We build industrial robots and sell them through system integrators, who fit the tool and program the cell.
They now ask for a large six-axis floor robot arm, to handle heavy castings and to print building parts in clay.

1. It carries 210 kg. The load's centre may lie 240 mm ahead of the tool face and 270 mm off its axis.
2. It reaches 2,900 mm from the base's turning axis to the wrist centre.
3. The base covers a full turn with no dead angle. Under load, the three main axes reach at least 100°/s and the three wrist axes 150°/s.
4. It returns to a taught point within ±0.1 mm.
5. With the power off, it holds the full load in any pose.
6. The tool face is ISO 9409-1-160-6-M10. The integrator's tool conduit, 72 mm outside, must be carried as far as the forearm.
7. What stands on the concrete floor fits in a square of 1.2 m. The whole arm weighs no more than 1,400 kg and can be moved by a fork truck with tines of 120 × 50 mm.
8. It runs from our present 400 V cabinet. It is sealed to IP65 against clay dust and splashing, and works in halls of up to 45 °C.
9. Any motor can be replaced in the cell, with the arm left on its floor fixings.
10. We plan 1,500 a year. This is a premium machine: running time matters more to its owners than the last saving in price.
11. We have our own foundry and machine shop, but no dies for large castings. Heat treatment and balancing go to outside firms.

# The design

**What the load asks of each axis**

1. The tool face lies 240 mm ahead of the wrist centre, so the load's centre is √(480² + 270²) = 551 mm from that point. A bent wrist can line this lever up with the arm. The static moments are then:
   - Tool axis A6: 210 × 9.81 × 0.27 = 556 N m, against 800 rated.
   - A5 and A4: 210 × 9.81 × 0.551 = 1,135 N m, against 1,400 rated.
   - Elbow A3: 2,060 N × 1.75 m = 3.6 kN m. The wrist, estimated at 85 kg, adds 1.0 kN m at 1.15 m, and the forearm, 170 kg at 0.1 m, about 0.2. That makes 4.8 against 5.0 kN m rated.
   - Shoulder A2: 2,060 N × 3.1 m = 6.4 kN m. The arm's own weight adds about 5.6 kN m (190 kg at 0.6 m, 170 kg at 1.45 m, 85 kg at 2.5 m), so 12 kN m in all.

**Carrying the shoulder's 12 kN m**

2. The A2 reducer is rated at 7 kN m, so the shoulder needs help. A counterweight 0.8 m behind the axis would need about 900 kg to give 7 kN m, which breaks the mass limit. A larger drive would hold the weight with current all day. I choose a cylinder that pulls on the link arm against nitrogen.

3. The cylinder has a 60 mm bore and a 36 mm rod, so the oil acts on 18.1 cm². Two 0.95 l accumulators, precharged to 135 bar, hold 1.71 l of gas at 150 bar with the arm upright. Stretching the arm pushes in 0.42 l, and the pressure settles at 150 × 1.71 / 1.29 = 199 bar. That is 36 kN at a lever of 199 mm, or about 7.1 kN m. About 5 kN m is left for the motor. Fast moves with warm gas may reach an estimated 300 bar, still to be tested. The burst disc opens at 400 bar.

**Drives and brakes**

4. Cycloidal reducers carry each joint on their own angular-contact bearings; A5 has a support bearing on its far side as well. Belts or plain planetary sets would need separate joint bearings and add play at the output. A1 to A3 each have the same type of 6.5 kW motor, and A4 to A6 the same type of 2.8 kW motor. The shoulder's 264:1 turns 32 N m into 8.4 kN m before losses. At 115°/s its motor runs at 5,060 rpm, below its 6,000.

5. Brakes sit on the motors, where the ratio multiplies them. At A2, 60 N m × 264 = 15.8 kN m, which holds the 12 kN m even if the gas is lost. A3 has 14.9 kN m, and the weakest wrist brake, at A6, has 1.9 kN m against 0.56.

**Getting three drives into a slim wrist**

6. Motors in the wrist would add to the moments at elbow and shoulder. Two therefore sit behind the elbow and drive long shafts. They stand 166 mm apart and are 126 mm square, which leaves 40 mm between them and no place for a third. The A6 motor goes into the forearm's nose, on the centre line.

7. The long shafts are 45 mm tube, for whirling speed. Beside the nose motor they neck down to 34 mm, which leaves 83 − 17 − 63 = 3 mm; the full tube would hit it. Short splines at both ends take up misalignment and heat growth.

8. The A5 and A6 drives run as nested shafts through the hollow A4 reducer, then through mitre gears. No cable crosses a wrist axis. The price is coupling: the controller must turn several motors to move A4 or A5 alone.

**A full turn, with cables**

9. A fixed stop can't allow a full turn, since lug and stop take up part of the circle. The stop in the base therefore slides 70.5 mm each way before it meets its buffers, which allows ±185°. The trunk cables rise through the hollow A1 reducer and twist over 1.2 m of free length: 185 / 1.2 = 154° a metre, for cable made for 180°.

10. The leads of the A3 to A6 motors run inside the link arm. The tool conduit runs outside it, in clamps. An acetal roller above the elbow is there for a loose hose of the integrator's.

**Structure**

11. The link arm is one hollow beam beside the forearm. A fork would have to be wider than the forearm and clear it as it folds. The beam is ductile iron with 16 mm walls. At the waist, about 260 × 150 mm with rounded corners, the 17 kN m peak gives roughly 24 MPa in bending, so stiffness sets the size there. The openings near the foot are still to be tested. The forearm is A356 with 12 mm walls, because its weight loads both elbow and shoulder.

12. Four floor plates spread the foot to 1,010 mm. An estimated peak tilting moment of 49 kN m, still to be tested, puts 49 / 0.8 / 8, or about 8 kN, on each anchor of the lifted side on average. Over a corner it is 49 / 1.17 / 4, or about 10.5 kN; the anchors' hold in the floor has to be worked out. The base has two fork tunnels, 144 × 70 mm.

**How the pieces are made**

- Base, column, link arm, wrist neck, swing housing and cheek: ductile iron, sand cast with mostly 1.5° of draft, then milled. At 1,500 a year, patterns and cores suit the foundry.
- Forearm and wrist gear case: A356, sand cast. The T6 treatment goes outside.
- Oval cover and resolver box: small enough for gravity dies.
- Pinions and spur gears: 16MnCr5, hobbed, case hardened and ground.
- Wrist shafts and pivot pins: 42CrMo4, turned and ground, with induction-hardened seal tracks where a lip runs. The two long shafts are welded up from S355 tube.
- Plates and brackets: laser or flame cut.
- Bought: motors, reducers, mitre gears, bearings, seals, accumulators, plugs and conduit clamps.

**Order of assembly**

1. Screw the A1 reducer and stop lug under the column, then set the column on the base. Thread the trunk cables through and clamp them in the base from below. Bolt on the floor plates, and use them as the jig for the anchors.
2. Hang the link arm on the column with the A2 reducer, and fit the A1 and A2 motors with their pinions.
3. Add the forearm with the A3 reducer and its motor.
4. Build the wrist on a bench with the A6 motor, and screw it to the nose. Push in the long shafts from behind, then the rear motors.
5. Pin on the counterbalance and fit the harness. Close the hatch over the A6 motor's plugs, fill with oil and zero the axes.

**Check against the brief**

1. Load: the rated torques are met at rest on the other five axes. The elbow, at about 4.8 of 5.0 kN m on estimated masses and without the cables' weight, is to be tested; if the weighed parts bring it above 5.0, it needs a larger reducer. A4 and A5 have 265 N m left for the wrist's own head; even the whole 85 kg wrist, hung at the tool face, would take only 200. The tilting load on the reducers' bearings is to be tested.
2. Reach: missed by 4 mm. The links add up to 2,900 mm, but the shoulder stops 5° above level, which leaves 2,896 mm. The link arm must grow by 6 mm between its axes, and the inner harness with it: 350 + 1,356 × cos 5° + 1,200 = 2,901 mm.
3. Full turn: 370° with the rubber buffers, to be checked with the metal ones that must replace them. Speeds: geared for 112°/s or more on the main axes and 172°/s or more on the wrist. Under load they are to be tested: lifting the stretched arm at 100°/s takes 5 kN m × 1.75 rad/s = 8.7 kW from a 6.5 kW motor, so only for short spells, and the motor's heating over a working cycle has to be worked out.
4. Repeatability: to be tested.
5. Holding without power: met on all axes.
6. Tool face: met, with six M10 threads on a 160 mm circle. The conduit reaches a 72 mm holder on the forearm.
7. Floor square: met, 1,010 of 1,200 mm. Mass: estimated at 1,225 kg without cables and oil, to be weighed. Tines: they fit, with 24 mm to spare in width and 20 mm in height; the folded arm's balance on them is to be tested.
8. Cabinet voltage: met, with 400 V motors. Whether the cabinet gives the peaks of 64 A for each of A1 to A3 and 20 A for each of A4 to A6, and reads the resolver board, isn't shown and must be checked against its data. IP65 and running at 45 °C: to be tested.
9. Motors: met, but unevenly. Five come off from outside, once any axis that could fall is propped and, for A2 and A3, the oil is drained. For A2, with the arm already propped, the counterbalance's oil pressure must also be let off at a fill valve before the motor is loosened: its 7.1 kN m would swing up a stretched arm that weighs only 5.6 kN m without a load. The A6 motor comes out only with the wrist.
10. Price: not costed. Running time: not shown; the lives of reducers, gears, bearings and moving cables must be calculated for the owners' duty.
11. Shop: met. There are no dies for large castings, and heat treatment and balancing go outside.

Two weak spots remain. The inner harness has little spare length: 845 mm at the shoulder where 835 is needed, and 1,900 at the elbow where 1,870 is needed. Both runs must be laid out longer before release, with room for the slack. The rubber end buffers only soften a runaway, and how much energy they take is to be tested. At A1's 123°/s the load alone brings ½ × 210 × 7.4², or about 5.7 kJ, so A1 to A3 need crushable metal buffers and stops that halt the loaded arm at full speed; their size has to be worked out. They may take more room, but must leave A1 its full turn, let the shoulder come down to 5° above level, and halt the link arm before the counterbalance's piston strikes the cylinder head. Neither they, the longer link arm nor the longer harness runs are in the model below yet, and it can't be released without all three.

design.py (build123d, millimetres) builds the pieces and their assembly, and ends with product, the parts list, where each made piece names the folder of its shop programs. Its other words: bodies: what moves as one, the first standing still; joins: how the copies of a body hold; joints: a tree, each at 0 in the pose drawn; stops: copies that meet at the end of a range; loops: pins that close a linkage; couples: gears, screws, belts and cables; followers: pushed along until they touch; cables: drawn only; order: each copy with the way it comes from, and how far; show: about six seconds of the product at work; stands: false if it is held, hung or bolted down; mounted: what a wall, door or bench holds; pushed: stays until it is moved on; yearly: how many are made in a year; spec: the ratings, loads, sizes and flows of such a product; drives: what moves each axis; tools: tool points with their payload. Part 1 of 5:

FILE: design.py
"""Six-axis floor robot, 210 kg at 2,900 mm, with a hydropneumatic counterbalance and an in-line wrist."""
import math
from bisect import bisect
from collections import namedtuple
from functools import cache
from itertools import accumulate

from build123d import *


# Machined features. way: the side that the tool comes from; level: the finished face's coordinate on that axis;
# at, points: the two other coordinates; rough: the opening that is there before; over: how high metal stands above the level.
Facing = namedtuple("Facing", "way level d at rough over", defaults=((0, 0), 0, 5))
Bore = namedtuple("Bore", "way level d depth at rough lead", defaults=((0, 0), 0, 0))
Spigot = namedtuple("Spigot", "way level d depth outer at", defaults=((0, 0),))
Groove = namedtuple("Groove", "way level d width at through")  # cut from inside a bore of the diameter through
Pocket = namedtuple("Pocket", "way level size at over radius", defaults=(5, 11))
Drilled = namedtuple("Drilled", "way level points d depth blind lead", defaults=(False, 0))
Reamed = namedtuple("Reamed", "way level points d depth blind", defaults=(False,))
Tapped = namedtuple("Tapped", "way level points d depth pitch", defaults=(0,))
Seats = namedtuple("Seats", "way level points d over")
Mouths = namedtuple("Mouths", "way level points d")  # the chamfers on holes that lie open to the hand
# A turned piece: from z = start, steps of (diameter, end), outside and inside. A taper leads onto an outside step, at its start (side -1) or its end (1).
Turned = namedtuple("Turned", "start outside inside tapers", defaults=((), ()))
Taper = namedtuple("Taper", "step side d length")
Gear = namedtuple("Gear", "module teeth start end")
Key = namedtuple("Key", "width height length sunk hub")
Plug = namedtuple("Plug", "d socket tail place")
Gland = namedtuple("Gland", "way level at d")
Motor = namedtuple("Motor", "side length flange spigot circle screw shaft shaft_length rotor stack shoulder seal plugs")
Reducer = namedtuple("Reducer", "length carrier body flange flange_from flange_to case_from race case_points case_screw carrier_points carrier_screw")


def polar(radius, angle, centre=(0, 0)):
    return (centre[0] + radius * math.cos(math.radians(angle)), centre[1] + radius * math.sin(math.radians(angle)))


def circle_of(count, d, start=0, centre=(0, 0)):
    return tuple(polar(d / 2, start + 360 * k / count, centre) for k in range(count))


def corners_of(u, v, centre=(0, 0)):
    return tuple((centre[0] + a * u, centre[1] + b * v) for a, b in ((1, 1), (-1, 1), (-1, -1), (1, -1)))


def pair(centre, span):
    return [(centre[0], centre[1] + side * span / 2) for side in (-1, 1)]


def shifted(points, by):
    return tuple((u + by[0], v + by[1], *r) for u, v, *r in points)


def both_sides(half):
    """An outline that is symmetric about its first axis."""
    return [*half, *[(u, -v, *r) for u, v, *r in reversed(half) if v]]


def oblong(u0, u1, v0, v1, radius):
    return [(u0, v0, radius), (u1, v0, radius), (u1, v1, radius), (u0, v1, radius)]


def sector(inner, outer, start, end, radius, centre=(0, 0)):
    return [(*polar(r, a, centre), radius) for r, a in ((inner, start), (outer, start), (outer, end), (inner, end))]


def bent_rib(inner, outer, start, end):
    """A wide sector, whose long sides follow their circles."""
    a, b, c, d = sector(inner, outer, start, end, 10)
    near, far = ((*polar(r / math.cos(math.radians(end - start) / 2), (start + end) / 2), 0.8 * r) for r in (inner, outer))
    return [a, b, far, c, d, near]


def keyseat(key, d, z):
    return Pocket("+X", d / 2 - key.sunk, (key.width, key.length), (0, z), key.height, key.width / 2)


def clip_groove(way, seat, bearing, at=(0, 0)):
    """For the circlip over a bearing that lies on a seat."""
    d, thick = BORE_CLIPS[bearing[1]]
    return Groove(way, seat + bearing[2] + thick + 0.25, d, thick + 0.25, at, bearing[1])


def notch_seat(way, face, top, at):
    """The hole of a notch pin that stands from a face up to top."""
    return Reamed(way, face, [at], NOTCH_PIN[0], NOTCH_PIN[1] - abs(top - face), True)


def spot_faced(holes, d, over=8):
    return Seats(holes.way, holes.level, holes.points, d, over), holes


# ---------------------------------------------------------------- axes and pose
SHOULDER = (350, 675)
LINK_LENGTH = 1350
ELBOW = (0, LINK_LENGTH)
FOREARM_LENGTH, FOREARM_DROP = 1200, 41
FLANGE_FACE = 240
POSE = {"A1": -90, "A2": -90, "A3": 114, "A4": 0, "A5": -18, "A6": 0}
RANGE = {"A1": (-185, 185), "A2": (-140, -5), "A3": (-120, 155), "A4": (-350, 350), "A5": (-125, 125), "A6": (-350, 350)}
SPEED = {"A1": 123, "A2": 115, "A3": 112, "A4": 179, "A5": 172, "A6": 219}

# ---------------------------------------------------------------- shop standards
DRAFT, STOCK, GRINDING_STOCK, LEAD = 1.5, 4, 0.35, 0.5
# The programs break the edges of a casting's milled faces; ground pads and flame-cut plates have a drawn bevel
EDGE_BREAK, EDGE_BEVEL = 0.4, 1
TOOLING = 7  # the holes by which a casting is screwed to its fixture
SLIP, PILOT_PLAY, BEARING_FIT, TIGHT, BACKLASH = 0.04, 0.12, 0.01, 0.02, 0.12
BUFFER, BUFFER_SEAT, BUSH_LENGTH = (40, 34, 40), 15, 18
GASKET, GASKET_GAP = 1, 0.8  # free and squeezed
FACE_CORD, FACE_GROOVE = 2, (2.7, 1.5)  # an O-ring's cord, and its groove's width and depth
PITCH = {3: 0.5, 4: 0.7, 5: 0.8, 6: 1, 8: 1.25, 10: 1.5, 12: 1.75, 16: 2, 20: 2.5, 24: 3}
CLEAR = {3: 3.4, 4: 4.5, 5: 5.5, 6: 6.6, 8: 9, 10: 11, 12: 13.5, 16: 17.5, 20: 22, 24: 26}
KEY_5, KEY_8, KEY_10 = Key(5, 5, 14, 3, 2.3), Key(8, 5, 14, 3.1, 2), Key(10, 8, 40, 5, 3.3)  # DIN 6885 A
ALUMINIUM_FIT = 0.0007  # of the diameter: a ring in aluminium is still tight at 85 C
PIN_FIT = 0.03  # a ground shank, r6, in a reamed hole
CLAMP_SPAN, SMALL_SPAN, HOLDER_LUG = 116, 84, 41  # the screws of the two sizes of conduit clamp, and the height under their heads

# ---------------------------------------------------------------- zeroing
# At these angles the probe pushes the feeler of the cartridge on one link into the notch on the next.
ZEROING = {"A1": -20, "A2": -90, "A3": 10, "A4": 0, "A5": 0, "A6": 0}
FEELER, FEELER_GAP, FEELER_WAY, NOTCH_PIN = 44, 2, 6.8, (8, 32)
GAUGE_REACH = FEELER + FEELER_GAP

# ---------------------------------------------------------------- bought drives
M40_PLUG, M23_PLUG, RESOLVER_PLUG = Plug(46, 36, 70, -24), Plug(27, 20, 44, -16), Plug(22, 15, 40, 16)
MAIN_MOTOR = Motor(190, 280, 16, 180, 215, 12, 32, 58, 100, 130, 4, (36, 52, 7), (M40_PLUG, RESOLVER_PLUG))
WRIST_MOTOR = Motor(126, 238, 12, 110, 130, 8, 16, 28, 64, 100, 15, (20, 35, 7), (M23_PLUG, RESOLVER_PLUG))
NOSE_SCREWS = tuple(polar(111, side + a) for side in (90, 270) for a in (-58, -42, -26, -10, 10, 26, 42, 58))
A6_CASE_SCREWS = tuple(polar(94, side + 25 * k - 62.5) for side in (90, 270) for k in range(6))
NECK_SCREWS = tuple(polar(80, a) for a in (-20, 0, 20, *range(80, 300, 20)))
A1_REDUCER = Reducer(126, Turned(0, ((390, 126),), ((124, 59.8), (160, 68.2), (150 + SLIP, 126))), 424, 488, 42, 122, 8, 10, circle_of(18, 452, 10), 16, circle_of(18, 340), 16)
A2_REDUCER = Reducer(125, Turned(0, ((310, 103),), ((62, 30), (40, 103))), 350, 400, 60, 95, 6, 13, circle_of(24, 374, 7.5), 12, circle_of(16, 280, 11.25), 16)
A3_REDUCER = Reducer(107, Turned(0, ((240, 85),), ((0, 12), (36, 85))), 284, 336, 27, 55, 6, 14, circle_of(24, 312, 7.5), 10, circle_of(30, 208), 10)
A4_REDUCER = Reducer(118, Turned(0, ((204, 33), (176, 118)), ((100, 5), (44, 7.8), (60, 14.2), (52 + SLIP, 118))), 200, 240, 35, 113, 35, 8, NOSE_SCREWS, 10, NECK_SCREWS, 8)
# The A5 and A6 carriers are open in the middle: an anvil backs the input shaft there while its mitre gear is pressed on, and a cap then keeps the oil in.
A5_CAP, A6_CAP, CAP_THICK, CAP_SUNK = 37, 24, 7, 1
A5_REDUCER = Reducer(65, Turned(0, ((150, 65),), ((A5_CAP, 11.8), (44, 18.2), (36 + SLIP, 60), (50, 65))), 190, 232, 36, 60, 5, 12, circle_of(12, 212, 15), 8, circle_of(12, 120, 15), 10)
A6_REDUCER = Reducer(67, Turned(0, ((140, 67),), ((A6_CAP, 11.8), (30, 18.2), (22 + SLIP, 67))), 164, 208, 17, 47, 5, 8, A6_CASE_SCREWS, 8, circle_of(12, 122, 15), 8)
CARRIER_SEAL, SPIGOT_SEAL = 136, 5.75  # the O-ring under each hollow carrier, and how far before a motor's flange its own lies
CASE_PLUGS = {A1_REDUCER: Tapped("-X", -A1_REDUCER.body / 2, [(0, 35.5)], 8, 17, 1), A4_REDUCER: Tapped("+Y", A4_REDUCER.flange / 2, [(0, 100)], 8, 32, 1)}
A4_CASE_SEAM = 73
A1_INPUT = Turned(60, ((158, 68), (150, 128), (290, 148)), ((124, 148),))
A4_INPUT = Turned(8, ((58, 14), (52, 120), (48, 143)), ((36, 136), (42 - BEARING_FIT, 143)))
A5_INPUT = Turned(12, ((42, 18), (36, 62), (30, 78)))
A6_INPUT = Turned(12, ((28, 18), (22, 73), (17, 89)))
CYCLOID = {"A1": 40, "A2": 66, "A3": 62, "A4": 70, "A5": 76, "A6": 52}

# ---------------------------------------------------------------- gears and shafts
A1_PINION_TEETH, A1_WHEEL_TEETH = Gear(2.5, 18, 82.5, 101), Gear(2.5, 114, 128, 148)
MAIN_PINION_TEETH, CRANK_TEETH = Gear(1.5, 18, 143, 165), Gear(1.5, 72, -20, -2)
A1_CENTRES = A1_PINION_TEETH.module * (A1_PINION_TEETH.teeth + A1_WHEEL_TEETH.teeth) / 2
CRANK_POINTS = circle_of(3, CRANK_TEETH.module * (MAIN_PINION_TEETH.teeth + CRANK_TEETH.teeth))
CRANK_ROOM = 2 * CRANK_POINTS[0][0] + CRANK_TEETH.module * (CRANK_TEETH.teeth + 2) + 2
PINION_KEYWAY = (6, 53)
PINION_BORE = ((MAIN_MOTOR.shaft, PINION_KEYWAY[1]), (41, MAIN_MOTOR.shaft_length))
# Each seal's track is 5 wider than the teeth that pass its lip first, and has the lead-in of DIN 3760.
HUB_SEAL, A3_SEAL = (55, 72, 8), (35, 47, 7)
A1_PINION = Turned(6, ((HUB_SEAL[0], 63), (36, A1_PINION_TEETH.start), (50, 101)), (*PINION_BORE, (CLEAR[8], 90), (15, 101)), (Taper(0, 1, 51, 4), Taper(2, 1, 47, 1.5)))
MAIN_PINION = Turned(6, ((HUB_SEAL[0], 63), (27, 116), (A3_SEAL[0], 129), (22, 143), (30, 165)), (*PINION_BORE, (CLEAR[8], 165)),
                     (Taper(0, 1, 51, 4), Taper(2, 1, 32, 3), Taper(4, 1, 25, 2.5)))
PINION_WAY = 64

# ---------------------------------------------------------------- floor plates and base
PLATE_SIDE, PLATE_THICK, PLATE_CORNER, PLATE_CENTRE = 260, 25, 10, 375
FOOT_HALF, FOOT_THICK = 415, 30
CORNER_BOLTS = ((290, 370), (370, 290))
FOOT_BOLTS = tuple(p for u, v in CORNER_BOLTS for p in corners_of(u, v))
FOOT_PINS = ((335, 335), (-335, -335))
# The plates are bolted under the foot first, bedded on levelling mortar, and then serve as the jig for their anchors.
ANCHORS = ((100, 100), (100, -95), (-95, 100), (48, 48))
PLATE_CUTS = [Drilled("+Z", PLATE_THICK, ANCHORS, CLEAR[16], PLATE_THICK + 1), Reamed("+Z", PLATE_THICK, [(FOOT_PINS[0][0] - PLATE_CENTRE,) * 2], 20, PLATE_THICK + 1),
              Tapped("+Z", PLATE_THICK, shifted(CORNER_BOLTS, (-PLATE_CENTRE, -PLATE_CENTRE)), 24, PLATE_THICK + 1)]
BASE_TOP, BASE_DECK = 228, 196
BASE_SKIRT = [(362, 0), (362, 150, 300), (208, 402, 50), (-208, 402, 50), (-330, 150, 300), (-330, 0)]
BASE_SHOULDER = [(246, 0), (246, 140, 300), (112, 362, 45), (-112, 362, 45), (-236, 140, 300), (-236, 0)]
FORK_POCKET = (178, 322, 95, 165, 16)
BASE_INSET, BASE_CEILING, WINDOW_LINTEL = 18, FORK_POCKET[3], 150  # the hollow ends flush with the fork pockets' roofs
TOWER_TOP, TOWER_BACK, STOP_X = 312, -372, -300
TOWER_WEB = oblong(-270, -150, -140, 140, 18)  # it bridges the panel's window and ties the deck to the tower
STOP_SLOT, STOP_FLOOR, A1_BUFFER_HIGH = (40.5, 244), 216, 20  # one buffer under the lug's path and one over it at each end
TRAILING_STOP = (40, 35, TOWER_TOP - STOP_FLOOR - 0.5)
STOP_TRAVEL = (STOP_SLOT[1] - TRAILING_STOP[1]) / 2 - BUFFER[1]
STOP_LUG, LUG_BOTTOM, LUG_THICK = both_sides([(300, 0, 22), (265, 44, -22), (219, 75, 18), (191, 130, 18), (0, 0, -212.6)]), 244, 40
LUG_SEATS = Seats("-Z", 6, (*A1_REDUCER.case_points[:2], *A1_REDUCER.case_points[-2:]), 32, 6)
LUG_CUTS = [Pocket("+Z", BASE_TOP + A1_REDUCER.flange_from - LUG_BOTTOM, (90, 330), (202, 0), 14), LUG_SEATS, Drilled("-Z", 6, LUG_SEATS.points, CLEAR[16], 21)]
TOWER_SCREWS = corners_of(34, 100, (STOP_X, 0))
PANEL_CENTRE, PANEL_SIZE, PANEL_THICK = (0, 120), (236, 168), 4
PANEL_SCREWS = corners_of(108, 60, PANEL_CENTRE)
# Its taper is deeper than the 2 mm by which the reducer's bore guides the column down, so it finds the seal's lip; the track is hardened and ground
# An O-ring lies in the step under its foot and shuts the A1 oil room
GUIDE_SEAT, GUIDE_FLOOR, GUIDE_TRACK = 130, BASE_TOP - 8, (376, 398)
GUIDE_TUBE = Turned(GUIDE_FLOOR, ((GUIDE_SEAT - 2 * FACE_GROOVE[0], GUIDE_FLOOR + FACE_GROOVE[1]), (GUIDE_SEAT + 4.5 * TIGHT, BASE_TOP), (119, 372), (120, 420)),
                    ((108, 420),), (Taper(3, 1, 112, 14),))
A1_GAUGE_RADIUS, A1_GAUGE_ANGLE = 262, 150
A1_GAUGE = Tapped("+Z", 378, [polar(A1_GAUGE_RADIUS, A1_GAUGE_ANGLE)], 8, 12)
A1_NOTCH = notch_seat("+Z", TOWER_TOP, A1_GAUGE.level - GAUGE_REACH, polar(A1_GAUGE_RADIUS, A1_GAUGE_ANGLE - ZEROING["A1"]))
TRUNKS = ((30, -15), (12, 23))  # power and signal: diameter, and place beside the middle of their bundle
TRUNK_CLAMP_AT, TRUNK_LEVEL = (-209, 30), 74  # the clamp hangs on two posts behind the connector panel
TRUNK_POSTS = Tapped("-Z", TRUNK_LEVEL + HOLDER_LUG / 2, pair(TRUNK_CLAMP_AT, SMALL_SPAN), 8, 14)
FOOT_SEATS = Seats("+Z", FOOT_THICK - 3, FOOT_BOLTS, 48, 7)
BASE_SEATS = Seats("-Z", BASE_DECK, A1_REDUCER.carrier_points, 28, 6)
BASE_GATE = (FOOT_HALF - 2, 0)  # the flat that is left where the gate is milled off
BASE_CUTS = [
    *[Pocket("-Z", 0, (220, 220), at) for at in corners_of(320, 320)], Pocket("-Z", FOOT_THICK + 1, (40, 110), (BASE_GATE[0] + 20, 0), 20),
    Drilled("-Z", 0, FOOT_BOLTS, CLEAR[24], FOOT_THICK + 2), Reamed("-Z", 0, FOOT_PINS, 20, FOOT_THICK + 2), Reamed("+Z", FOOT_THICK, FOOT_PINS, 20, 2), BASE_SEATS,
    Facing("+Z", BASE_TOP + 5, 430, rough=90), Bore("+Z", BASE_TOP + 5, A1_REDUCER.carrier.outside[0][0], 5, rough=90, lead=1),
    Bore("+Z", BASE_TOP, GUIDE_SEAT, BASE_TOP - GUIDE_FLOOR, rough=90, lead=LEAD), Drilled("+Z", BASE_TOP, A1_REDUCER.carrier_points, CLEAR[16], 40), FOOT_SEATS,
    Pocket("+Z", TOWER_TOP, (150, 310), (STOP_X - 10, 0)), Pocket("+Z", STOP_FLOOR, STOP_SLOT, (STOP_X, 0), TOWER_TOP - STOP_FLOOR),
    Tapped("+Z", TOWER_TOP, TOWER_SCREWS, 8, 14), A1_NOTCH, *spot_faced(TRUNK_POSTS, 28, 6),
    Pocket("-X", TOWER_BACK, (340, 174), PANEL_CENTRE, 9), Tapped("-X", TOWER_BACK, PANEL_SCREWS, 6, 14),
]
BASE_TOOLING = [Drilled(way, z, corners_of(388, 180), TOOLING, depth, lead=LEAD) for way, z, depth in (("+Z", FOOT_THICK, 20), ("-Z", 12, 2))]

# ---------------------------------------------------------------- rotating column
COLUMN_FOOT, COLUMN_FLOOR, RING_RADIUS = BASE_TOP + A1_REDUCER.flange_to, 410, 244
PIVOT = (-450, 605)
COLUMN_SIDE = [(*PIVOT, 73), (-160, 564, 200), (160, 564, 200), (250, 700, 305), (*SHOULDER, 212), (190, 745, 90), (-70, 905, -205), (-270, 1470, -800)]
HORN_FACE = ((-540, -208), (160, -102))
DOME, DOME_BLEND = [(0, 380), (RING_RADIUS - 3, 380), (RING_RADIUS - 14, 425, 70), (130, 474, 150), (0, 474)], 14
BUTTRESS, BUTTRESS_FACE = [(130, 410, 14), (210, 392, 14), (312, 424, 14), (312, 464, 14), (130, 464, 14)], -112
HORN_PAD, HORN_LUGS = oblong(-480, -420, 660, 686, 6), ((-414, 486), (-348, 446))
WELL = [(-600, -181), (10, -89, 80), (112, 10, 80), (112, 340), (-600, 340)]
# Two flanges on its far side make the horn a channel, which bears the counterbalance's pull beside it
HORN_FLANGES = [(-620, -200), (-620, -172), (-350, -72, 300), (-200, -62, 300), (80, -62), (80, -200)]
HORN_ROOM = [(-420, 650, 20), (-420, 548, 20), (-300, 450, 200), (-190, 396, 10), (70, 396, 10), (70, 672, 10), (-90, 666, 200), (-260, 644, 400)]
BELLY_ROOM = [(100, 425), (310, 425, 150), (446, 484, 5), (300, 478, 90), (200, 540, 60), (152, 640, 100), (164, 750, 100), (212, 820, 6), (146, 802, 40), (100, 758)]
DOME_ROOM = [(-135, -132, 10), (18, -110, 80), (84, -43, 30), (182, -43, 20), (130, -140, 120), (0, -190, 160)]
CHEEK_RADIUS, CHEEK_FACE, CHEEK_BACK, A2_MOTOR_FACE = 222, -45, 105, -5
A1_MOTOR_AT, A1_MOTOR_FACE = (0, A1_CENTRES), 456
LIFTING_EYE = (142, 845)
A2_BUFFER_RADIUS, A2_BUFFER_ANGLES = 232, (5, 191)
BRACKET_PAD, BRACKET_SCREWS = 372, ((-195, -229), (-145, -229))
PIVOT_FACE, COLUMN_CROWN, COLUMN_FAR = -RING_RADIUS, 885, 288
COLUMN_PLUG = Tapped("+Z", COLUMN_FLOOR - 2, [(-108, 10)], 18, 28, 1.5)
A2_GAUGE_RADIUS, A2_GAUGE_ANGLE = 238, 130
A2_GAUGE = Tapped("+Y", -11, [polar(A2_GAUGE_RADIUS, A2_GAUGE_ANGLE, SHOULDER)], 8, 12)
TRUNK_PAD = Tapped("+Y", -56, ((-195, 652), (-145, 659)), 8, 14)
COLUMN_EARTH = Tapped("-Y", -124, [(58, 706)], 8, 16)
EYE_BEARING = (45, 85, 28)
JUNCTION_FLOOR, JUNCTION_SCREWS = 424, ((-140, -10), (-140, 70))
A1_MOTOR_SCREWS = Tapped("+Z", A1_MOTOR_FACE, circle_of(4, MAIN_MOTOR.circle, 45, A1_MOTOR_AT), 12, 24)
A2_MOTOR_SCREWS = Tapped("+Y", A2_MOTOR_FACE, circle_of(4, MAIN_MOTOR.circle, 45, SHOULDER), 12, 24)
A2_CARRIER_HOLES = Drilled("+Y", A2_MOTOR_FACE, shifted(A2_REDUCER.carrier_points, SHOULDER), CLEAR[16], 42)
A2_BUFFER_SCREWS = Tapped("-Y", CHEEK_FACE - 4, [polar(A2_BUFFER_RADIUS, a, SHOULDER) for a in A2_BUFFER_ANGLES], 8, 18)
EYE_HOLE = [Drilled(way, side * 16, [LIFTING_EYE], 25, depth, lead=EDGE_BEVEL) for way, side, depth in (("+Y", 1, 32), ("-Y", -1, 2))]
COLUMN_GATE = (613, 655)
COLUMN_CUTS = [
    Facing("-Z", COLUMN_FOOT, 500, rough=370), Bore("-Z", COLUMN_FOOT, A1_REDUCER.body, 6, rough=370, lead=1),
    Bore("-Z", 384, 150, 12, rough=110, lead=LEAD), Bore("-Z", 396, 124, 20, rough=110), Tapped("-Z", COLUMN_FOOT, A1_REDUCER.case_points, 16, 25),
    Facing("+Z", A1_MOTOR_FACE, 248, A1_MOTOR_AT, 40), Bore("+Z", A1_MOTOR_FACE, MAIN_MOTOR.spigot, 8, A1_MOTOR_AT, 40, 1),
    Bore("+Z", A1_MOTOR_FACE - 8, 72, 20, A1_MOTOR_AT, 50, LEAD), A1_MOTOR_SCREWS,
    Pocket("+Z", BRACKET_PAD, (100, 50), (-172, -237), 6), Tapped("+Z", BRACKET_PAD, BRACKET_SCREWS, 10, 20),
    *spot_faced(COLUMN_PLUG, 28), *spot_faced(A1_GAUGE, 20, 4), Drilled("+Z", A1_GAUGE.level, A1_GAUGE.points, FEELER_WAY, 28), *spot_faced(COLUMN_EARTH, 20, 6),
    Pocket("+Y", TRUNK_PAD.level, (110, 60), (-170, 660)), TRUNK_PAD, Drilled("+Y", A2_GAUGE.level, A2_GAUGE.points, FEELER_WAY, 28),
    Pocket("+Z", JUNCTION_FLOOR, (110, 126), (-174, 30)), Tapped("+Z", JUNCTION_FLOOR, JUNCTION_SCREWS, 8, 14),
    Facing("-Y", CHEEK_FACE - 4, 404, SHOULDER, 40), Bore("-Y", CHEEK_FACE - 4, A2_REDUCER.carrier.outside[0][0], 4, SHOULDER, 40, 1),
    *[Facing("-Y", CHEEK_FACE - 4, 45, at, over=9) for at in A2_BUFFER_SCREWS.points], A2_BUFFER_SCREWS,
    Facing("+Y", A2_MOTOR_FACE, 316, SHOULDER, 40, 6), Bore("+Y", A2_MOTOR_FACE, MAIN_MOTOR.spigot, 8, SHOULDER, 40, 1),
    Bore("+Y", A2_MOTOR_FACE - 8, 72, 20, SHOULDER, 50, LEAD), A2_MOTOR_SCREWS, A2_CARRIER_HOLES, *EYE_HOLE,
    Pocket("+Y", A2_GAUGE.level, (26, 56), shifted(A2_GAUGE.points, (0, 17))[0], 28), A2_GAUGE,
    Pocket("+Y", -56, (40, 110), (COLUMN_GATE[0] + 20, COLUMN_GATE[1]), 87), Facing("-Y", PIVOT_FACE, 96, PIVOT, 26), Bore("-Y", PIVOT_FACE, EYE_BEARING[0], 80, PIVOT, 26, 1),
]
COLUMN_REST = Pocket("+Z", COLUMN_CROWN, (190, 150), (SHOULDER[0], 0), 13)  # it lies on this flat while its foot is machined
COLUMN_LUGS = ((-170, 206), (170, 206))
COLUMN_TOOLING = [Drilled("+Z", 382, [(-162, -202), (-204, -202), (-204, -175), *COLUMN_LUGS], TOOLING, 34), Drilled("-Y", -195, [(-340, 570)], TOOLING, 70),
                  Drilled("-Y", -170, [(-200, 520), (-200, 620)], TOOLING, 70), Drilled("-Y", -150, [(-60, 600)], TOOLING, 70), Drilled("-Y", CHEEK_FACE - 8, [(574, 734)], TOOLING, 66)]

# ---------------------------------------------------------------- link arm
FOOT_RADIUS, HEAD_RADIUS, FLANK_RADIUS = 208, 166, 4150
LINK_PARTING, LINK_WALL = -224, 16
# The beam bows outward: three points (y, z) on each of its two faces.
LINK_OUTER, LINK_INNER = ((-318, -250), (-350, 600), (-263, 1550)), ((-137, -250), (-191, 750), (-166, 1550))
LINK_FOOT_FACE, LINK_HEAD_FACE = CHEEK_FACE - A2_REDUCER.flange_to, -165
HEAD_OPENING, HEAD_LIP, HEAD_LUGS = 250, 7, [polar(146, a, ELBOW) for a in (-116, -64)]
ROD_PIN, BALANCE_PLANE, EAR_FACE = (-205, 0), -268, -334
ROD_PIN_SIZE, FORK_SLOT, FORK_GAP, FORK_STOCK = 40, 58, 48, 3  # the cored slot, and the gap between its two machined bosses
EAR = [(*ROD_PIN, 58), (-130, -20, 30), (-120, 250, 20), (-390, 250, -226)]
SCOOP = [(-290, -66), (-170, -66, 50), (-110, 5, 120), (20, 76, 170), (150, 40, 120), (205, -50, 60), (290, -70), (290, -290), (-290, -290)]
KEEPER_HOLES, KEEPER_ANGLE = (-36, -11, 11, 36), 50
KEEPER_SCREWS = tuple(polar(r, KEEPER_ANGLE, ROD_PIN) for r in KEEPER_HOLES)
CLAMP_PADS = ((190, -348), (1075, -332))
A2_RIB, A3_RIB = (95, 136), (-109, -86)  # on the inner face, where they meet the buffers
FOOT_HOLDER_AT, FOOT_HOLDER_TURN = (10, 0), 55
FOOT_HOLDER_POSTS = Tapped("-Y", -222, circle_of(2, SMALL_SPAN, FOOT_HOLDER_TURN + 90, FOOT_HOLDER_AT), 8, 14)
LINK_EARTH = Tapped("-Y", LINK_HEAD_FACE - 25, [(-30, LINK_LENGTH + 50)], 8, 14)
A3_CARRIER_SEATS = Seats("-Y", LINK_HEAD_FACE - 25, shifted(A3_REDUCER.carrier_points, ELBOW), 18, 14)
A2_PLUGS = Tapped("-Y", LINK_FOOT_FACE - 55, [(-60, -130), (60, -130)], 18, 15, 1.5)
A2_RIB_FACE, A3_GAUGE_RADIUS = -58, 184
A2_NOTCH = notch_seat("+Y", A2_RIB_FACE, A2_GAUGE.level - GAUGE_REACH, polar(A2_GAUGE_RADIUS, A2_GAUGE_ANGLE + ZEROING["A2"] + 90))
A3_GAUGE = Tapped("-Y", LINK_PARTING, [(0, LINK_LENGTH + A3_GAUGE_RADIUS)], 8, 12)
LINK_GATE = (0, 3 - FOOT_RADIUS)
LINK_CUTS = [
    *spot_faced(A2_PLUGS, 28), A3_GAUGE, A2_NOTCH,
    Facing("+Y", LINK_FOOT_FACE, 410, rough=330), Bore("+Y", LINK_FOOT_FACE, A2_REDUCER.body, 32, rough=330, lead=1),
    Tapped("+Y", LINK_FOOT_FACE, A2_REDUCER.case_points, 12, 24), Pocket("+Y", LINK_PARTING - 1, (110, 50), (0, LINK_GATE[1] - 25), 84),
    Facing("+Y", LINK_HEAD_FACE + 4, 290, ELBOW), Bore("+Y", LINK_HEAD_FACE + 4, A3_REDUCER.carrier.outside[0][0], 4, ELBOW, lead=1),
    Drilled("+Y", LINK_HEAD_FACE, A3_CARRIER_SEATS.points, CLEAR[10], 30), A3_CARRIER_SEATS,
    Facing("-Y", EAR_FACE, 124, ROD_PIN, over=9), Bore("-Y", EAR_FACE, ROD_PIN_SIZE, 116, ROD_PIN, lead=1), Tapped("-Y", EAR_FACE, KEEPER_SCREWS[::3], 8, 14),
    *[Groove("-Y", BALANCE_PLANE + y, 58, 4, ROD_PIN, ROD_PIN_SIZE) for y in (-FORK_GAP / 2, FORK_GAP / 2 - 4)],
    *spot_faced(FOOT_HOLDER_POSTS, 28), *spot_faced(LINK_EARTH, 18),
    *[Pocket("-Y", y, (170, 70), (0, z), 6) for z, y in CLAMP_PADS],
    *[Tapped("-Y", y, ((-CLAMP_SPAN / 2, z), (CLAMP_SPAN / 2, z)), 8, 22) for z, y in CLAMP_PADS],
]
LINK_TOOLING = [Drilled("+Y", -168, [polar(220, -45), *A3_GAUGE.points], TOOLING, 72), *[Drilled(way, y, [(0, 420), (0, 900)], TOOLING, 36) for way, y in (("+Y", -178), ("-Y", -352))]]
# Their chamfers, each where its hole meets the skin
LINK_TOOLING += [Drilled(cut.way, y, [at], TOOLING, 2, lead=EDGE_BEVEL) for cut, skin in zip(LINK_TOOLING, ((-170, -190), (-183, -190.5), (-352, -337))) for at, y in zip(cut.points, skin)]

# ---------------------------------------------------------------- forearm
FOREARM_BACK, FOREARM_NOSE, FOREARM_WALL, NOSE_BORE = -200, 762, 12, 204
A4_AXIS = (0, -FOREARM_DROP)
# Sections: x, bottom, top, far side, near side, fullness.
FOREARM_ROWS = [(FOREARM_BACK - STOCK, -212, 150, -78, 84, 6), (-130, -212, 154, -80, 90, 5.5), (0, -203, 164, -82, 100, 4.5), (150, -189, 139, -92, 108, 3.6),
                (337, -171, 98, -110, 116, 2.7), (500, -160, 78, -119, 119, 2.1), (640, -162, 80, -121, 121, 2), (FOREARM_NOSE + STOCK, -164, 82, -122, 122, 2)]
# Under a crease that runs from the buffer block down to the bottom edge, the near side stands back by a share of its width.
FOREARM_CREASE, CREASE_WIDTH, CREASE_SHARE = ((215, -62), (540, -158)), 36, 0.13
FOREARM_SEAT, A3_MOTOR_FACE = LINK_HEAD_FACE + A3_REDUCER.flange_to, 85
SHAFT_OFFSET = 83
REAR_MOTORS = ((0, SHAFT_OFFSET - FOREARM_DROP), (0, -SHAFT_OFFSET - FOREARM_DROP))
A3_BUFFER_RADIUS, A3_BUFFER_ANGLES = 212, (-14, 34)
REAR_PAD = Tapped("+Z", 178, ((-172, -25), (-172, 25)), 10, 18)
FRONT_PAD = Tapped("+Z", 165, ((208, -25), (208, 25)), 10, 18)
HARNESS_END_AT, HARNESS_END_TURN = (355, -10), 72
HARNESS_PAD = Tapped("+Z", 110, circle_of(2, SMALL_SPAN, HARNESS_END_TURN + 90, HARNESS_END_AT), 8, 14)
CABLE_EYE = Tapped("-Z", -211.5, [(-100, 0)], 6, FOREARM_WALL + 1)
HOLDER_PAD = Tapped("-Y", -78, ((395, 62), (475, 62)), 8, 14)
# Filler and drain of the A3 gear; their ways end well inside its room
A3_PLUG, A3_DRAIN = (Tapped(way, z, [(0, -52)], 18, 14, 1.5) for way, z in (("+Z", 173), ("-Z", -208)))
A3_OIL_WAYS = [Drilled(plug.way, plug.level, plug.points, 10, abs(plug.level) - 126, True) for plug in (A3_PLUG, A3_DRAIN)]
A3_BLOCK_FACE = -158
A3_NOTCH = notch_seat("-Y", A3_BLOCK_FACE, A3_GAUGE.level + GAUGE_REACH, polar(A3_GAUGE_RADIUS, ZEROING["A3"]))
HATCH_AT, HATCH_OPENING, HATCH_SIZE, HATCH_THICK = (532, -FOREARM_DROP), 100, 136, 4  # over the A6 motor's plugs
HATCH_SCREWS = Tapped("+Y", 122, circle_of(6, 120, 30, HATCH_AT), 6, 13)
A6_GLANDS = Tapped("+Y", 100, [(290, -21), (290, -61)], 20, 16, 1.5)
A3_MOTOR_SCREWS = Tapped("+Y", A3_MOTOR_FACE, circle_of(4, MAIN_MOTOR.circle, 45), 12, 24)
A3_BUFFER_SCREWS = Tapped("-Y", -118, [polar(A3_BUFFER_RADIUS, a) for a in A3_BUFFER_ANGLES], 8, 26)
REAR_MOTOR_SCREWS = Tapped("-X", FOREARM_BACK, [p for at in REAR_MOTORS for p in circle_of(4, WRIST_MOTOR.circle, 45, at)], 8, 16)
FOREARM_CUTS = [
    Facing("-Y", FOREARM_SEAT, 342, rough=260, over=13), Bore("-Y", FOREARM_SEAT, A3_REDUCER.body, 54, rough=264, lead=1),
    Tapped("-Y", FOREARM_SEAT, A3_REDUCER.case_points, 10, 31), Bore("-Y", -46, A3_SEAL[1], 13, lead=LEAD), Bore("-Y", -33, 39, 10),
    *[Facing("-Y", A3_BUFFER_SCREWS.level, 45, at) for at in A3_BUFFER_SCREWS.points], A3_BUFFER_SCREWS,
    Facing("+Y", A3_MOTOR_FACE, 272, rough=130, over=8), Bore("+Y", A3_MOTOR_FACE, MAIN_MOTOR.spigot, 8, rough=130, lead=1), A3_MOTOR_SCREWS,
    Pocket("-X", FOREARM_BACK, (200, 420), (0, -20)), *[Bore("-X", FOREARM_BACK, WRIST_MOTOR.spigot, 8, at, 84, 1) for at in REAR_MOTORS], REAR_MOTOR_SCREWS,
    Facing("+X", FOREARM_NOSE, 256, A4_AXIS, 180), Bore("+X", FOREARM_NOSE, NOSE_BORE, 56, A4_AXIS, 190, 1), Tapped("+X", FOREARM_NOSE, shifted(NOSE_SCREWS, A4_AXIS), 10, 32),
    Pocket("+Z", REAR_PAD.level, (70, 110), (-172, 0)), REAR_PAD, Pocket("+Z", FRONT_PAD.level, (70, 110), (208, 0)), FRONT_PAD,
    Pocket("+Z", HARNESS_PAD.level, (126, 80), HARNESS_END_AT), HARNESS_PAD, Pocket("-Y", HOLDER_PAD.level, (130, 70), (435, 68), over=32), HOLDER_PAD,
    *[Pocket(plug.way, plug.level, (60, 110), (0, -34)) for plug in (A3_PLUG, A3_DRAIN)], A3_PLUG, A3_DRAIN, *A3_OIL_WAYS, A3_NOTCH,
    CABLE_EYE, *spot_faced(A6_GLANDS, 30, 12), Facing("+Y", HATCH_SCREWS.level, HATCH_SIZE + 10, HATCH_AT, 90), HATCH_SCREWS,
]
REAR_TOOLING = corners_of(24, 11, (10, -FOREARM_DROP))
PAD_TOOLING = [(-188, 166), (-157, 166), (222, 152), (222, 137)]
FOREARM_CUTS += [Drilled("-X", FOREARM_BACK, REAR_TOOLING, 18, 2, True, LEAD)]  # the blanking plugs' lead-in
FOREARM_TOOLING = [Drilled("-Y", -42, PAD_TOOLING, TOOLING, 85, lead=LEAD), Drilled("+Y", 42, PAD_TOOLING, TOOLING, 2, lead=LEAD),
                   Drilled("-X", FOREARM_BACK - STOCK, REAR_TOOLING, 18, 12, True), Drilled("-X", FOREARM_BACK - STOCK, REAR_TOOLING, TOOLING, 30)]

# ---------------------------------------------------------------- wrist, measured from its centre
WRIST_SEAM = FOREARM_NOSE - FOREARM_LENGTH
NECK_FOOT, NECK_FLANGE = -241, -215
GEAR_CASE_FACE, GEAR_ROOM_FLOOR, GEAR_CASE_BACK = NECK_FOOT - A4_REDUCER.flange_to, -408, -478
PINION_POINTS = ((0, SHAFT_OFFSET), (0, -SHAFT_OFFSET))
TIE_SCREWS = ((111, 0), (-111, 0))
A4_GAUGE = Tapped("+X", -220, [polar(111, 16)], 8, 12)
A4_NOTCH = notch_seat("-Z", A4_REDUCER.flange_from, NECK_FOOT - A4_GAUGE.level + GAUGE_REACH, polar(111, -16))
A5_GAUGE_AT = (-106, 0)
PINION_BEARING, PINION_NEEDLES, PINION_SEAL, PINION_SEAT = (17, 47, 14), (17, 30, 13), (17, 30, 7), -426
PINION_SPACER, NEEDLE_FIT = 26, 0.03
NEEDLE_FRONT = PINION_SEAT - PINION_SPACER
NEEDLE_BACK = NEEDLE_FRONT - PINION_NEEDLES[2]
SNAP_RING, SNAP_GROOVE = (30.8, 26.2, 1.2, 6), 1.3  # SB 30, one at each face of a needle bearing's outer ring
BORE_CLIPS = {47: (49.5, 1.75), 85: (88.5, 3)}  # DIN 472: groove, thickness
GEAR_CASE_PLUGS = [Tapped(way, side * 121, [(-372, 0)], 10, 16, 1) for way, side in (("+Z", 1), ("-Z", -1))]
A6_MOTOR_SCREWS = Tapped("-X", GEAR_CASE_BACK, circle_of(4, WRIST_MOTOR.circle, 45), 8, 16)
# A planetary stage on the A6 motor slows the train through the wrist to 1,900 rpm: 10 m/s at its spur gears, 4.5 at its mitres, 35 N m at the peak
PLANET_RATIO, PLANET_SEAT, PLANET_SIZE = 3, -445, 96
PLANET_RING = Turned(PLANET_SEAT - 22, ((PLANET_SIZE - SLIP, PLANET_SEAT),), ((62, -465.2), (74 + SLIP, -446.8), (62, PLANET_SEAT)))
PLANET_CARRIER = Turned(-465, ((74, -447), (60, -438), (30, -414)), ((24, -462.2), (38 + SLIP, -449.8), (13, -414)))
PLANET_SUN = Turned(-462, ((38, -450),), ((13, -450),))
PLANET_SCREWS = Tapped("-X", PLANET_SEAT, circle_of(4, 85, 45), 5, 11)
GEAR_CASE_TURNED = [
    Facing("+X", GEAR_CASE_FACE, 256, rough=140), Bore("+X", GEAR_CASE_FACE, A4_REDUCER.body, 6, rough=140, lead=LEAD),
    Facing("-X", GEAR_CASE_BACK, 230, rough=76), Spigot("-X", GEAR_CASE_BACK, NOSE_BORE - PILOT_PLAY, WRIST_SEAM - GEAR_CASE_BACK, 256),
    Bore("-X", GEAR_CASE_BACK, WRIST_MOTOR.spigot, 8, rough=62, lead=1), Bore("-X", GEAR_CASE_BACK + 8, PLANET_SIZE, PLANET_SEAT - GEAR_CASE_BACK - 8, rough=62, lead=LEAD),
]
TIE_HOLES = Tapped("+X", GEAR_CASE_FACE, TIE_SCREWS, 8, 18)
GEAR_CASE_TOOLING = [Drilled("-X", WRIST_SEAM, TIE_SCREWS, TOOLING, 61), TIE_HOLES]
GEAR_CASE_CUTS = [
    Seats("+X", GEAR_ROOM_FLOOR, PINION_POINTS, 48, GEAR_CASE_FACE - GEAR_ROOM_FLOOR),
    *[cut for at in PINION_POINTS for cut in (
        Bore("+X", GEAR_ROOM_FLOOR, round(PINION_BEARING[1] * (1 - ALUMINIUM_FIT), 2), GEAR_ROOM_FLOOR - PINION_SEAT, at),
        Bore("+X", PINION_SEAT, PINION_NEEDLES[1] - NEEDLE_FIT, 41, at), clip_groove("+X", PINION_SEAT, PINION_BEARING, at))],
    *[Bore("-X", GEAR_CASE_BACK, PINION_SEAL[1], 12, at, lead=LEAD) for at in PINION_POINTS], A6_MOTOR_SCREWS, PLANET_SCREWS,
    *[Groove("-X", x, SNAP_RING[0], SNAP_GROOVE, at, PINION_NEEDLES[1]) for at in PINION_POINTS for x in (NEEDLE_BACK - SNAP_GROOVE, NEEDLE_FRONT)],
    Drilled("+X", GEAR_CASE_FACE, NOSE_SCREWS, CLEAR[10], 86),
]
HEAD_FACE, TRUNNION_FACE = 62, -48
# Sections: x, bottom, top, far side, near side, fullness.
NECK_ROWS = [(-222, -63, 63, -63, 63, 2), (-170, -55, 55, -58, 56, 2.2), (-110, -48, 48, -56, 50, 2.6), (-60, -47, 47, -56, 48, 3), (-10, -47, 47, -56, 47, 3)]
TRUNNION_SCREWS = Tapped("-Y", TRUNNION_FACE, circle_of(4, 84, 45), 6, 10)
A5_BUFFER_AT, A5_BUFFER_SEAT = (-172, 0), 53
TUBE_SEAL, SUPPORT, SWING_SEAL, CROSS_SEAL = (32, 42, 7), (50, 72, 12), (48, 80, 8), (22, 32, 7)
CARTRIDGE_BORE = 50  # a small mitre gear passes it on its shaft
NECK_CUTS = [
    Facing("-X", NECK_FOOT - 4, 220, rough=50), Spigot("-X", NECK_FOOT - 4, 100 - PILOT_PLAY, 4, 220), Drilled("-X", NECK_FOOT, A4_REDUCER.carrier_points, CLEAR[8], 30),
    Facing("+Y", HEAD_FACE, 244, rough=70), Bore("+Y", HEAD_FACE, A5_REDUCER.body, 6, rough=70, lead=1), Tapped("+Y", HEAD_FACE, A5_REDUCER.case_points, 8, 14),
    Facing("-Y", TRUNNION_FACE, 116), Bore("-Y", TRUNNION_FACE, CARTRIDGE_BORE + 2 * FACE_GROOVE[0], FACE_GROOVE[1]),  # the O-ring lies under the trunnion's flange
    Bore("-Y", TRUNNION_FACE + FACE_GROOVE[1], CARTRIDGE_BORE, 22.5, lead=0.3), TRUNNION_SCREWS,
    Facing("+X", 49, 72, over=8), Bore("+X", 49, 52, 42, lead=LEAD), Bore("+X", -60, 47 - BEARING_FIT, 9), Bore("+X", -69, TUBE_SEAL[1], 16),
]
A5_BUFFER_HOLES = [Tapped(way, side * A5_BUFFER_SEAT, [A5_BUFFER_AT], 6, 8) for way, side in (("+Z", 1), ("-Z", -1))]
NECK_PLUGS = [Tapped(way, side * 56, [(0, 10)], 10, 17, 1) for way, side in (("+Z", 1), ("-Z", -1))]
NECK_HOLES = [*A5_BUFFER_HOLES, *NECK_PLUGS, Drilled("+X", A4_GAUGE.level, A4_GAUGE.points, FEELER_WAY, 28), A4_GAUGE]
TRANSFER = (100, 0)
SWING_INNER, SWING_FLOOR, COVER_FACE, COVER_THICK = -60, -83, -112, 10
SWING_SEAL_SEAT, CARTRIDGE_SEAT = SWING_INNER - SUPPORT[2] - 1, -78
CARTRIDGE_HOLES, CARTRIDGE_WAYS = (corners_of(*polar(31, angle)) for angle in (60, 25))  # for screws, and for the oil of the mitre gears
CARTRIDGE_SCREWS = Tapped("-Y", CARTRIDGE_SEAT, shifted(CARTRIDGE_HOLES, TRANSFER), 6, 10)
SWING_FRONT, CHEEK_SEAT, CHEEK_THICK = 160, HEAD_FACE + A5_REDUCER.flange_to, 24
OVAL = [(-6, 0, 86), (108, -190, -122), (112, -18, 48), (112, 18, 48), (108, 190, -122)]
COVER_SCREWS = Tapped("-Y", COVER_FACE, both_sides([(-70, 38), (0, 68), (74, 56), (146, 40)]), 6, 12)
CHEEK_SIDE = [(0, 0, 119), (138, -68, 21), (138, 68, 21)]
# Tightened to 300 N m, 120 kN each, the screws hold 3,300 N m by friction; the peak of A5 asks 2,100 here. The pins only locate.
CHEEK_ROW, CHEEK_PAD = 140, 86
CHEEK_SCREWS = Tapped("+Y", CHEEK_SEAT, both_sides([(CHEEK_ROW, 24), (CHEEK_ROW, 69)]), 16, 28)
CHEEK_PINS = both_sides([(CHEEK_ROW, 46)])

SWING_CUTS = [
    Facing("+X", SWING_FRONT, 250, rough=40), Bore("+X", SWING_FRONT, A6_REDUCER.body, 21, rough=40, lead=1), Tapped("+X", SWING_FRONT, A6_REDUCER.case_points, 8, 12),
    Pocket("-Y", COVER_FACE, (290, 200), (35, 0)), Facing("-Y", CARTRIDGE_SEAT, 74, TRANSFER, 36, 6), Bore("-Y", CARTRIDGE_SEAT, CARTRIDGE_BORE, 46, TRANSFER, 36, LEAD),
    Facing("-Y", SWING_FLOOR + 1.5, 90, rough=56, over=3), Bore("-Y", SWING_FLOOR + 1.5, SWING_SEAL[1], SWING_SEAL_SEAT - SWING_FLOOR - 1.5, rough=56, lead=1),
    COVER_SCREWS, CARTRIDGE_SCREWS, Drilled("-Y", CARTRIDGE_SEAT, shifted(CARTRIDGE_WAYS[::3], TRANSFER), CLEAR[6], 45),
    Pocket("-Y", CARTRIDGE_SEAT + 1, (12, 40), (145, 0), 7, 6),  # the oil's window to the A6 reducer, 2 clear of the cartridge's seat
    Pocket("+Y", CHEEK_SEAT, (60, 2 * CHEEK_PAD + 24), (CHEEK_ROW, 0)), CHEEK_SCREWS, Reamed("+Y", CHEEK_SEAT, CHEEK_PINS, 10, 14),
    Facing("+Y", SWING_INNER, 104, rough=54), Bore("+Y", SWING_INNER, SUPPORT[1], 23, rough=58, lead=LEAD),  # right through: the support bearing floats
]
SWING_TOOLING = Drilled("-Y", COVER_FACE, [at for at in COVER_SCREWS.points if at[0] <= 0], 5, SWING_INNER - COVER_FACE + 3)
SWING_PLUGS = [Tapped(way, side * 68, [(108, -96)], 10, 16, 1) for way, side in (("+Z", 1), ("-Z", -1))]
CHEEK_CARRIER_SEATS = Seats("+Y", CHEEK_SEAT + 15, A5_REDUCER.carrier_points, 18, 12)
CHEEK_SEATS = Seats("+Y", CHEEK_SEAT + 15, CHEEK_SCREWS.points, 26, 12)
A6_NOTCH = Drilled("+X", 100, [(0, 214)], 5, 0.3, True)  # in the tool flange's rim, under the cheek's finger
CHEEK_FINGER = (130, A6_NOTCH.points[0][1] + 14, -16, 16)
CHEEK_GAUGES = Tapped("+Y", CHEEK_SEAT + CHEEK_THICK, [A5_GAUGE_AT, A6_NOTCH.points[0][::-1]], 8, CHEEK_THICK)
CHEEK_TOOLING = Drilled("+Y", CHEEK_GAUGES.level, [(105, 0)], TOOLING, CHEEK_THICK)
A5_NOTCH = notch_seat("-Z", A5_REDUCER.flange_from, GAUGE_REACH - CHEEK_THICK, A5_GAUGE_AT)
CHEEK_CUTS = [
    Facing("-Y", CHEEK_SEAT - 3, 178), Bore("-Y", CHEEK_SEAT - 3, A5_REDUCER.carrier.outside[0][0], 3, lead=LEAD), Pocket("-Y", CHEEK_SEAT, (60, 200), (146, 0)),
    Drilled("-Y", CHEEK_SEAT, A5_REDUCER.carrier_points, CLEAR[10], 26), Drilled("-Y", CHEEK_SEAT, CHEEK_SCREWS.points, CLEAR[CHEEK_SCREWS.d], 26),
    Reamed("-Y", CHEEK_SEAT, CHEEK_PINS, 10, 12), CHEEK_CARRIER_SEATS, CHEEK_SEATS,
    *[Mouths("+Y", CHEEK_SEAT + CHEEK_THICK, seats.points, seats.d) for seats in (CHEEK_CARRIER_SEATS, CHEEK_SEATS)],
]
COVER_SEATS = Seats("-Y", COVER_FACE - 7, COVER_SCREWS.points, 12, 5)
COVER_CUTS = [Pocket("+Y", COVER_FACE, (290, 200), (35, 0), 3), Drilled("+Y", COVER_FACE, COVER_SCREWS.points, CLEAR[6], 12), COVER_SEATS]
# The tool side is ISO 9409-1-160-6-M10.
A6_FACE = SWING_FRONT + A6_REDUCER.flange_to
TOOL_FLANGE = Turned(A6_FACE - 3, ((148, 210), (200, 218), (194, 222), (200, FLANGE_FACE)), ((140, A6_FACE), (0, FLANGE_FACE - 8), (100, FLANGE_FACE)))
FLANGE_SEATS = Seats("+Z", FLANGE_FACE - 9, A6_REDUCER.carrier_points, 15, 9)
TOOL_SCREWS = Tapped("+Z", FLANGE_FACE, circle_of(6, 160), 10, 16)
FLANGE_CUTS = [FLANGE_SEATS, Drilled("+Z", FLANGE_SEATS.level, FLANGE_SEATS.points, CLEAR[8], 25),
               TOOL_SCREWS, Reamed("+Z", FLANGE_FACE, [(0, 80)], 10, 12), *[Mouths("+Z", FLANGE_FACE, holes.points, holes.d) for holes in (FLANGE_SEATS, TOOL_SCREWS)]]

# ---------------------------------------------------------------- wrist drive trains
# Three oil rooms, each with filler and drain: gear case and A4 reducer, the neck's head and A5 reducer, swing housing and A6 reducer.
WRIST_MODULE, PINION_COUNT, WHEEL_COUNT = 2, 20, 63
A4_PINION_TEETH, A5_PINION_TEETH = Gear(WRIST_MODULE, PINION_COUNT, -381, -360), Gear(WRIST_MODULE, PINION_COUNT, -405, -386)
A4_WHEEL_TEETH, A5_WHEEL_TEETH = Gear(WRIST_MODULE, WHEEL_COUNT, -379, -361), Gear(WRIST_MODULE, WHEEL_COUNT, -404, -387)
TRANSFER_TEETH = Gear(WRIST_MODULE, TRANSFER[0] // WRIST_MODULE, 90, 106)
# Short splines with flank play take up the 0.02 degrees by which a long shaft may lie askew between its two seats.
SPLINE, SPLINE_PLAY, SPLINE_TIP, SPLINE_RELIEF = Gear(0.8, 18, 0, 12), 0.06, 16, (12, 8.5)
PINION_SHOULDER, A6_SHOULDER = -492, -413
PINION_SPLINE, A6_SPLINE, MOTOR_SPLINE = (SPLINE._replace(start=end - SPLINE.end, end=end) for end in (PINION_SHOULDER - SPLINE_RELIEF[1], A6_SHOULDER - SPLINE_RELIEF[1], WRIST_MOTOR.shaft_length))
PINION_CLIP = NEEDLE_BACK - 1.3
PINION_SHANK = ((SPLINE_RELIEF[0], PINION_SPLINE.start), (SPLINE_TIP, PINION_SPLINE.end), (SPLINE_RELIEF[0], PINION_SHOULDER),
                (17 + BEARING_FIT, PINION_CLIP - 0.1), (16.2, PINION_CLIP + 1), (17 + BEARING_FIT, PINION_SEAT + PINION_BEARING[2]))
# A pointed nose finds the long shaft's sleeve in the closed forearm.
A4_PINION, A5_PINION = (Turned(PINION_SPLINE.start - 10, (*PINION_SHANK, (23, teeth.start), (44, teeth.end)), (), (Taper(0, -1, 6, 8), Taper(1, -1, 13, 1.5), Taper(3, -1, 15.6, 2)))
                        for teeth in (A4_PINION_TEETH, A5_PINION_TEETH))
NESTED = (17, 35, 10)  # in counterbores that the keyways do not reach
A4_WHEEL = Turned(A4_WHEEL_TEETH.start, ((130, A4_WHEEL_TEETH.end),), ((48 - TIGHT, A4_WHEEL_TEETH.end),))
A5_WHEEL = Turned(-402 - NESTED[2], ((48, A5_WHEEL_TEETH.start), (130, A5_WHEEL_TEETH.end)), ((NESTED[1] - BEARING_FIT, -402), (30 - BEARING_FIT, A5_WHEEL_TEETH.end)))
A5_TUBE, A5_TUBE_KEYS = Turned(-401.5, ((30 + BEARING_FIT, -377), (33, -82), (TUBE_SEAL[0], -69), (30 + BEARING_FIT, -44.3)), ((20, -44.3),)), (-393, -52.8)
A6_SHAFT = Turned(A6_SPLINE.start, ((SPLINE_TIP, A6_SPLINE.end), (SPLINE_RELIEF[0], A6_SHOULDER), (17 + BEARING_FIT, -401.5), (19, -44),
                                    (17 + BEARING_FIT, -18), (16.2, -16.9), (17 + BEARING_FIT, -15.3)), (), (Taper(0, -1, 13, 1.5),))
MITRE_MODULE, SMALL_MITRE, LARGE_MITRE = 2.5, (18, 9, 17 - TIGHT, 30, 18, 34), (28, 12, 30 - TIGHT, 44, 34, 60, NESTED)  # teeth, face, bore, hub, front, back, bearing
MITRE_KEY, TRANSFER_KEY = 26, 96.5
# Each cross shaft is built up on the press in a housing that is open at both ends, the trunnion or the cartridge. Its collar stands 0.2 longer than their shoulders.
MITRE_BEARING, SPUR_BEARING = (17, 40, 12), (17, 35, 10)
CROSS_COLLAR = (SMALL_MITRE[5] + MITRE_BEARING[2], 78)
# The gear is 0.03 tight and is drawn on by the shaft's thread; it stands proud of the shaft, so that the washer clamps it and its bearing to the collar.
TRANSFER_GEAR = Turned(CROSS_COLLAR[1] + SPUR_BEARING[2], ((24, TRANSFER_TEETH.start), (104, TRANSFER_TEETH.end)), ((17 - TIGHT, TRANSFER_TEETH.end),))
CROSS_END, SHAFT_WASHER = TRANSFER_TEETH.end - 0.5, (24, 6.6, 3)
CROSS_SHAFT = Turned(15.3, ((17 + BEARING_FIT, 16.9), (16.2, 18), (17 + BEARING_FIT, CROSS_COLLAR[0]), (CROSS_SEAL[0], CROSS_COLLAR[1]), (17 + BEARING_FIT, CROSS_END)), (), (Taper(3, -1, 20, 3),))
MITRE_SEAT, SPUR_SEAT, CROSS_SEAL_SEAT = (MITRE_BEARING[1] - BEARING_FIT, CROSS_COLLAR[0]), (SPUR_BEARING[1] - BEARING_FIT, TRANSFER_GEAR.start), 53
# The swing seal's track is hardened and ground, lies under the support bearing's seat, and runs on 4 past the lip.
TRUNNION = Turned(SMALL_MITRE[5], ((CARTRIDGE_BORE - SLIP, -TRUNNION_FACE), (100, 58), (56, -SWING_INNER), (SUPPORT[0] + BEARING_FIT, SUPPORT[2] - SWING_INNER + LEAD), (SWING_SEAL[0], TRANSFER_GEAR.start)),
                  (MITRE_SEAT, (34, 48), (27, CROSS_SEAL_SEAT), (CROSS_SEAL[1], CROSS_COLLAR[1] - 0.2), SPUR_SEAT), (Taper(4, 1, 44, 4),))
CARTRIDGE = Turned(SMALL_MITRE[5], ((CARTRIDGE_BORE - SLIP, -CARTRIDGE_SEAT), (73, 4 - CARTRIDGE_SEAT), (44, TRANSFER_GEAR.start)), (MITRE_SEAT, (32, CROSS_COLLAR[1] - 0.2), SPUR_SEAT))
CARTRIDGE_CUTS = [Drilled("+Z", CARTRIDGE.outside[1][1], (*CARTRIDGE_HOLES, *CARTRIDGE_WAYS), CLEAR[6], 5)]
TRUNNION_SEATS = Seats("+Z", 51.5, TRUNNION_SCREWS.points, 11, 6.5)
TRUNNION_CUTS = [TRUNNION_SEATS, Drilled("+Z", TRUNNION_SEATS.level, TRUNNION_SEATS.points, CLEAR[6], 4)]
A5_TUBE_CUTS = [keyseat(KEY_8, 30, z) for z in A5_TUBE_KEYS]
A6_SHAFT_CUTS = [keyseat(KEY_5, 17, -MITRE_KEY)]
CROSS_SHAFT_CUTS = [keyseat(KEY_5, 17, MITRE_KEY), keyseat(KEY_5, 17, TRANSFER_KEY), Tapped("+Z", CROSS_END, [(0, 0)], 6, 15)]
# The wide tube keeps the top speed under 0.8 of the whirling speed; the slim neck passes the A6 motor.
# It is welded to length on splined mandrels, straightened and balanced to G 2.5, and floats 1.5 between the two shoulders.
SHAFT_TUBE, SHAFT_FLOAT = (45, 1.5, 600), 0.75  # diameter, wall, length
SHAFT_VENTS = [Drilled(way, side * SHAFT_TUBE[0] / 2, [(0, 40)], 3, 3) for way, side in (("+X", 1), ("-X", -1))]  # for welding
# Each sleeve is a closed hub, half filled with MoS2 coupling grease: an O-ring in its mouth seals on the shaft, and a cup plug shuts its tail.
# It is case hardened from the mouth to past the spline that it runs on; the tail stays soft for the weld.
SLEEVE_STANDS, SLEEVE_BORE, SLEEVE_SPLINE, SLEEVE_PLUG, TUBE_BORE = 30, 13, 3, (18, 6), SHAFT_TUBE[0] - 2 * SHAFT_TUBE[1]
SLEEVE_MOUTH, SLEEVE_RING, SLEEVE_HARD, MOTOR_SLEEVE_HARD = -10, -6, 22, 15
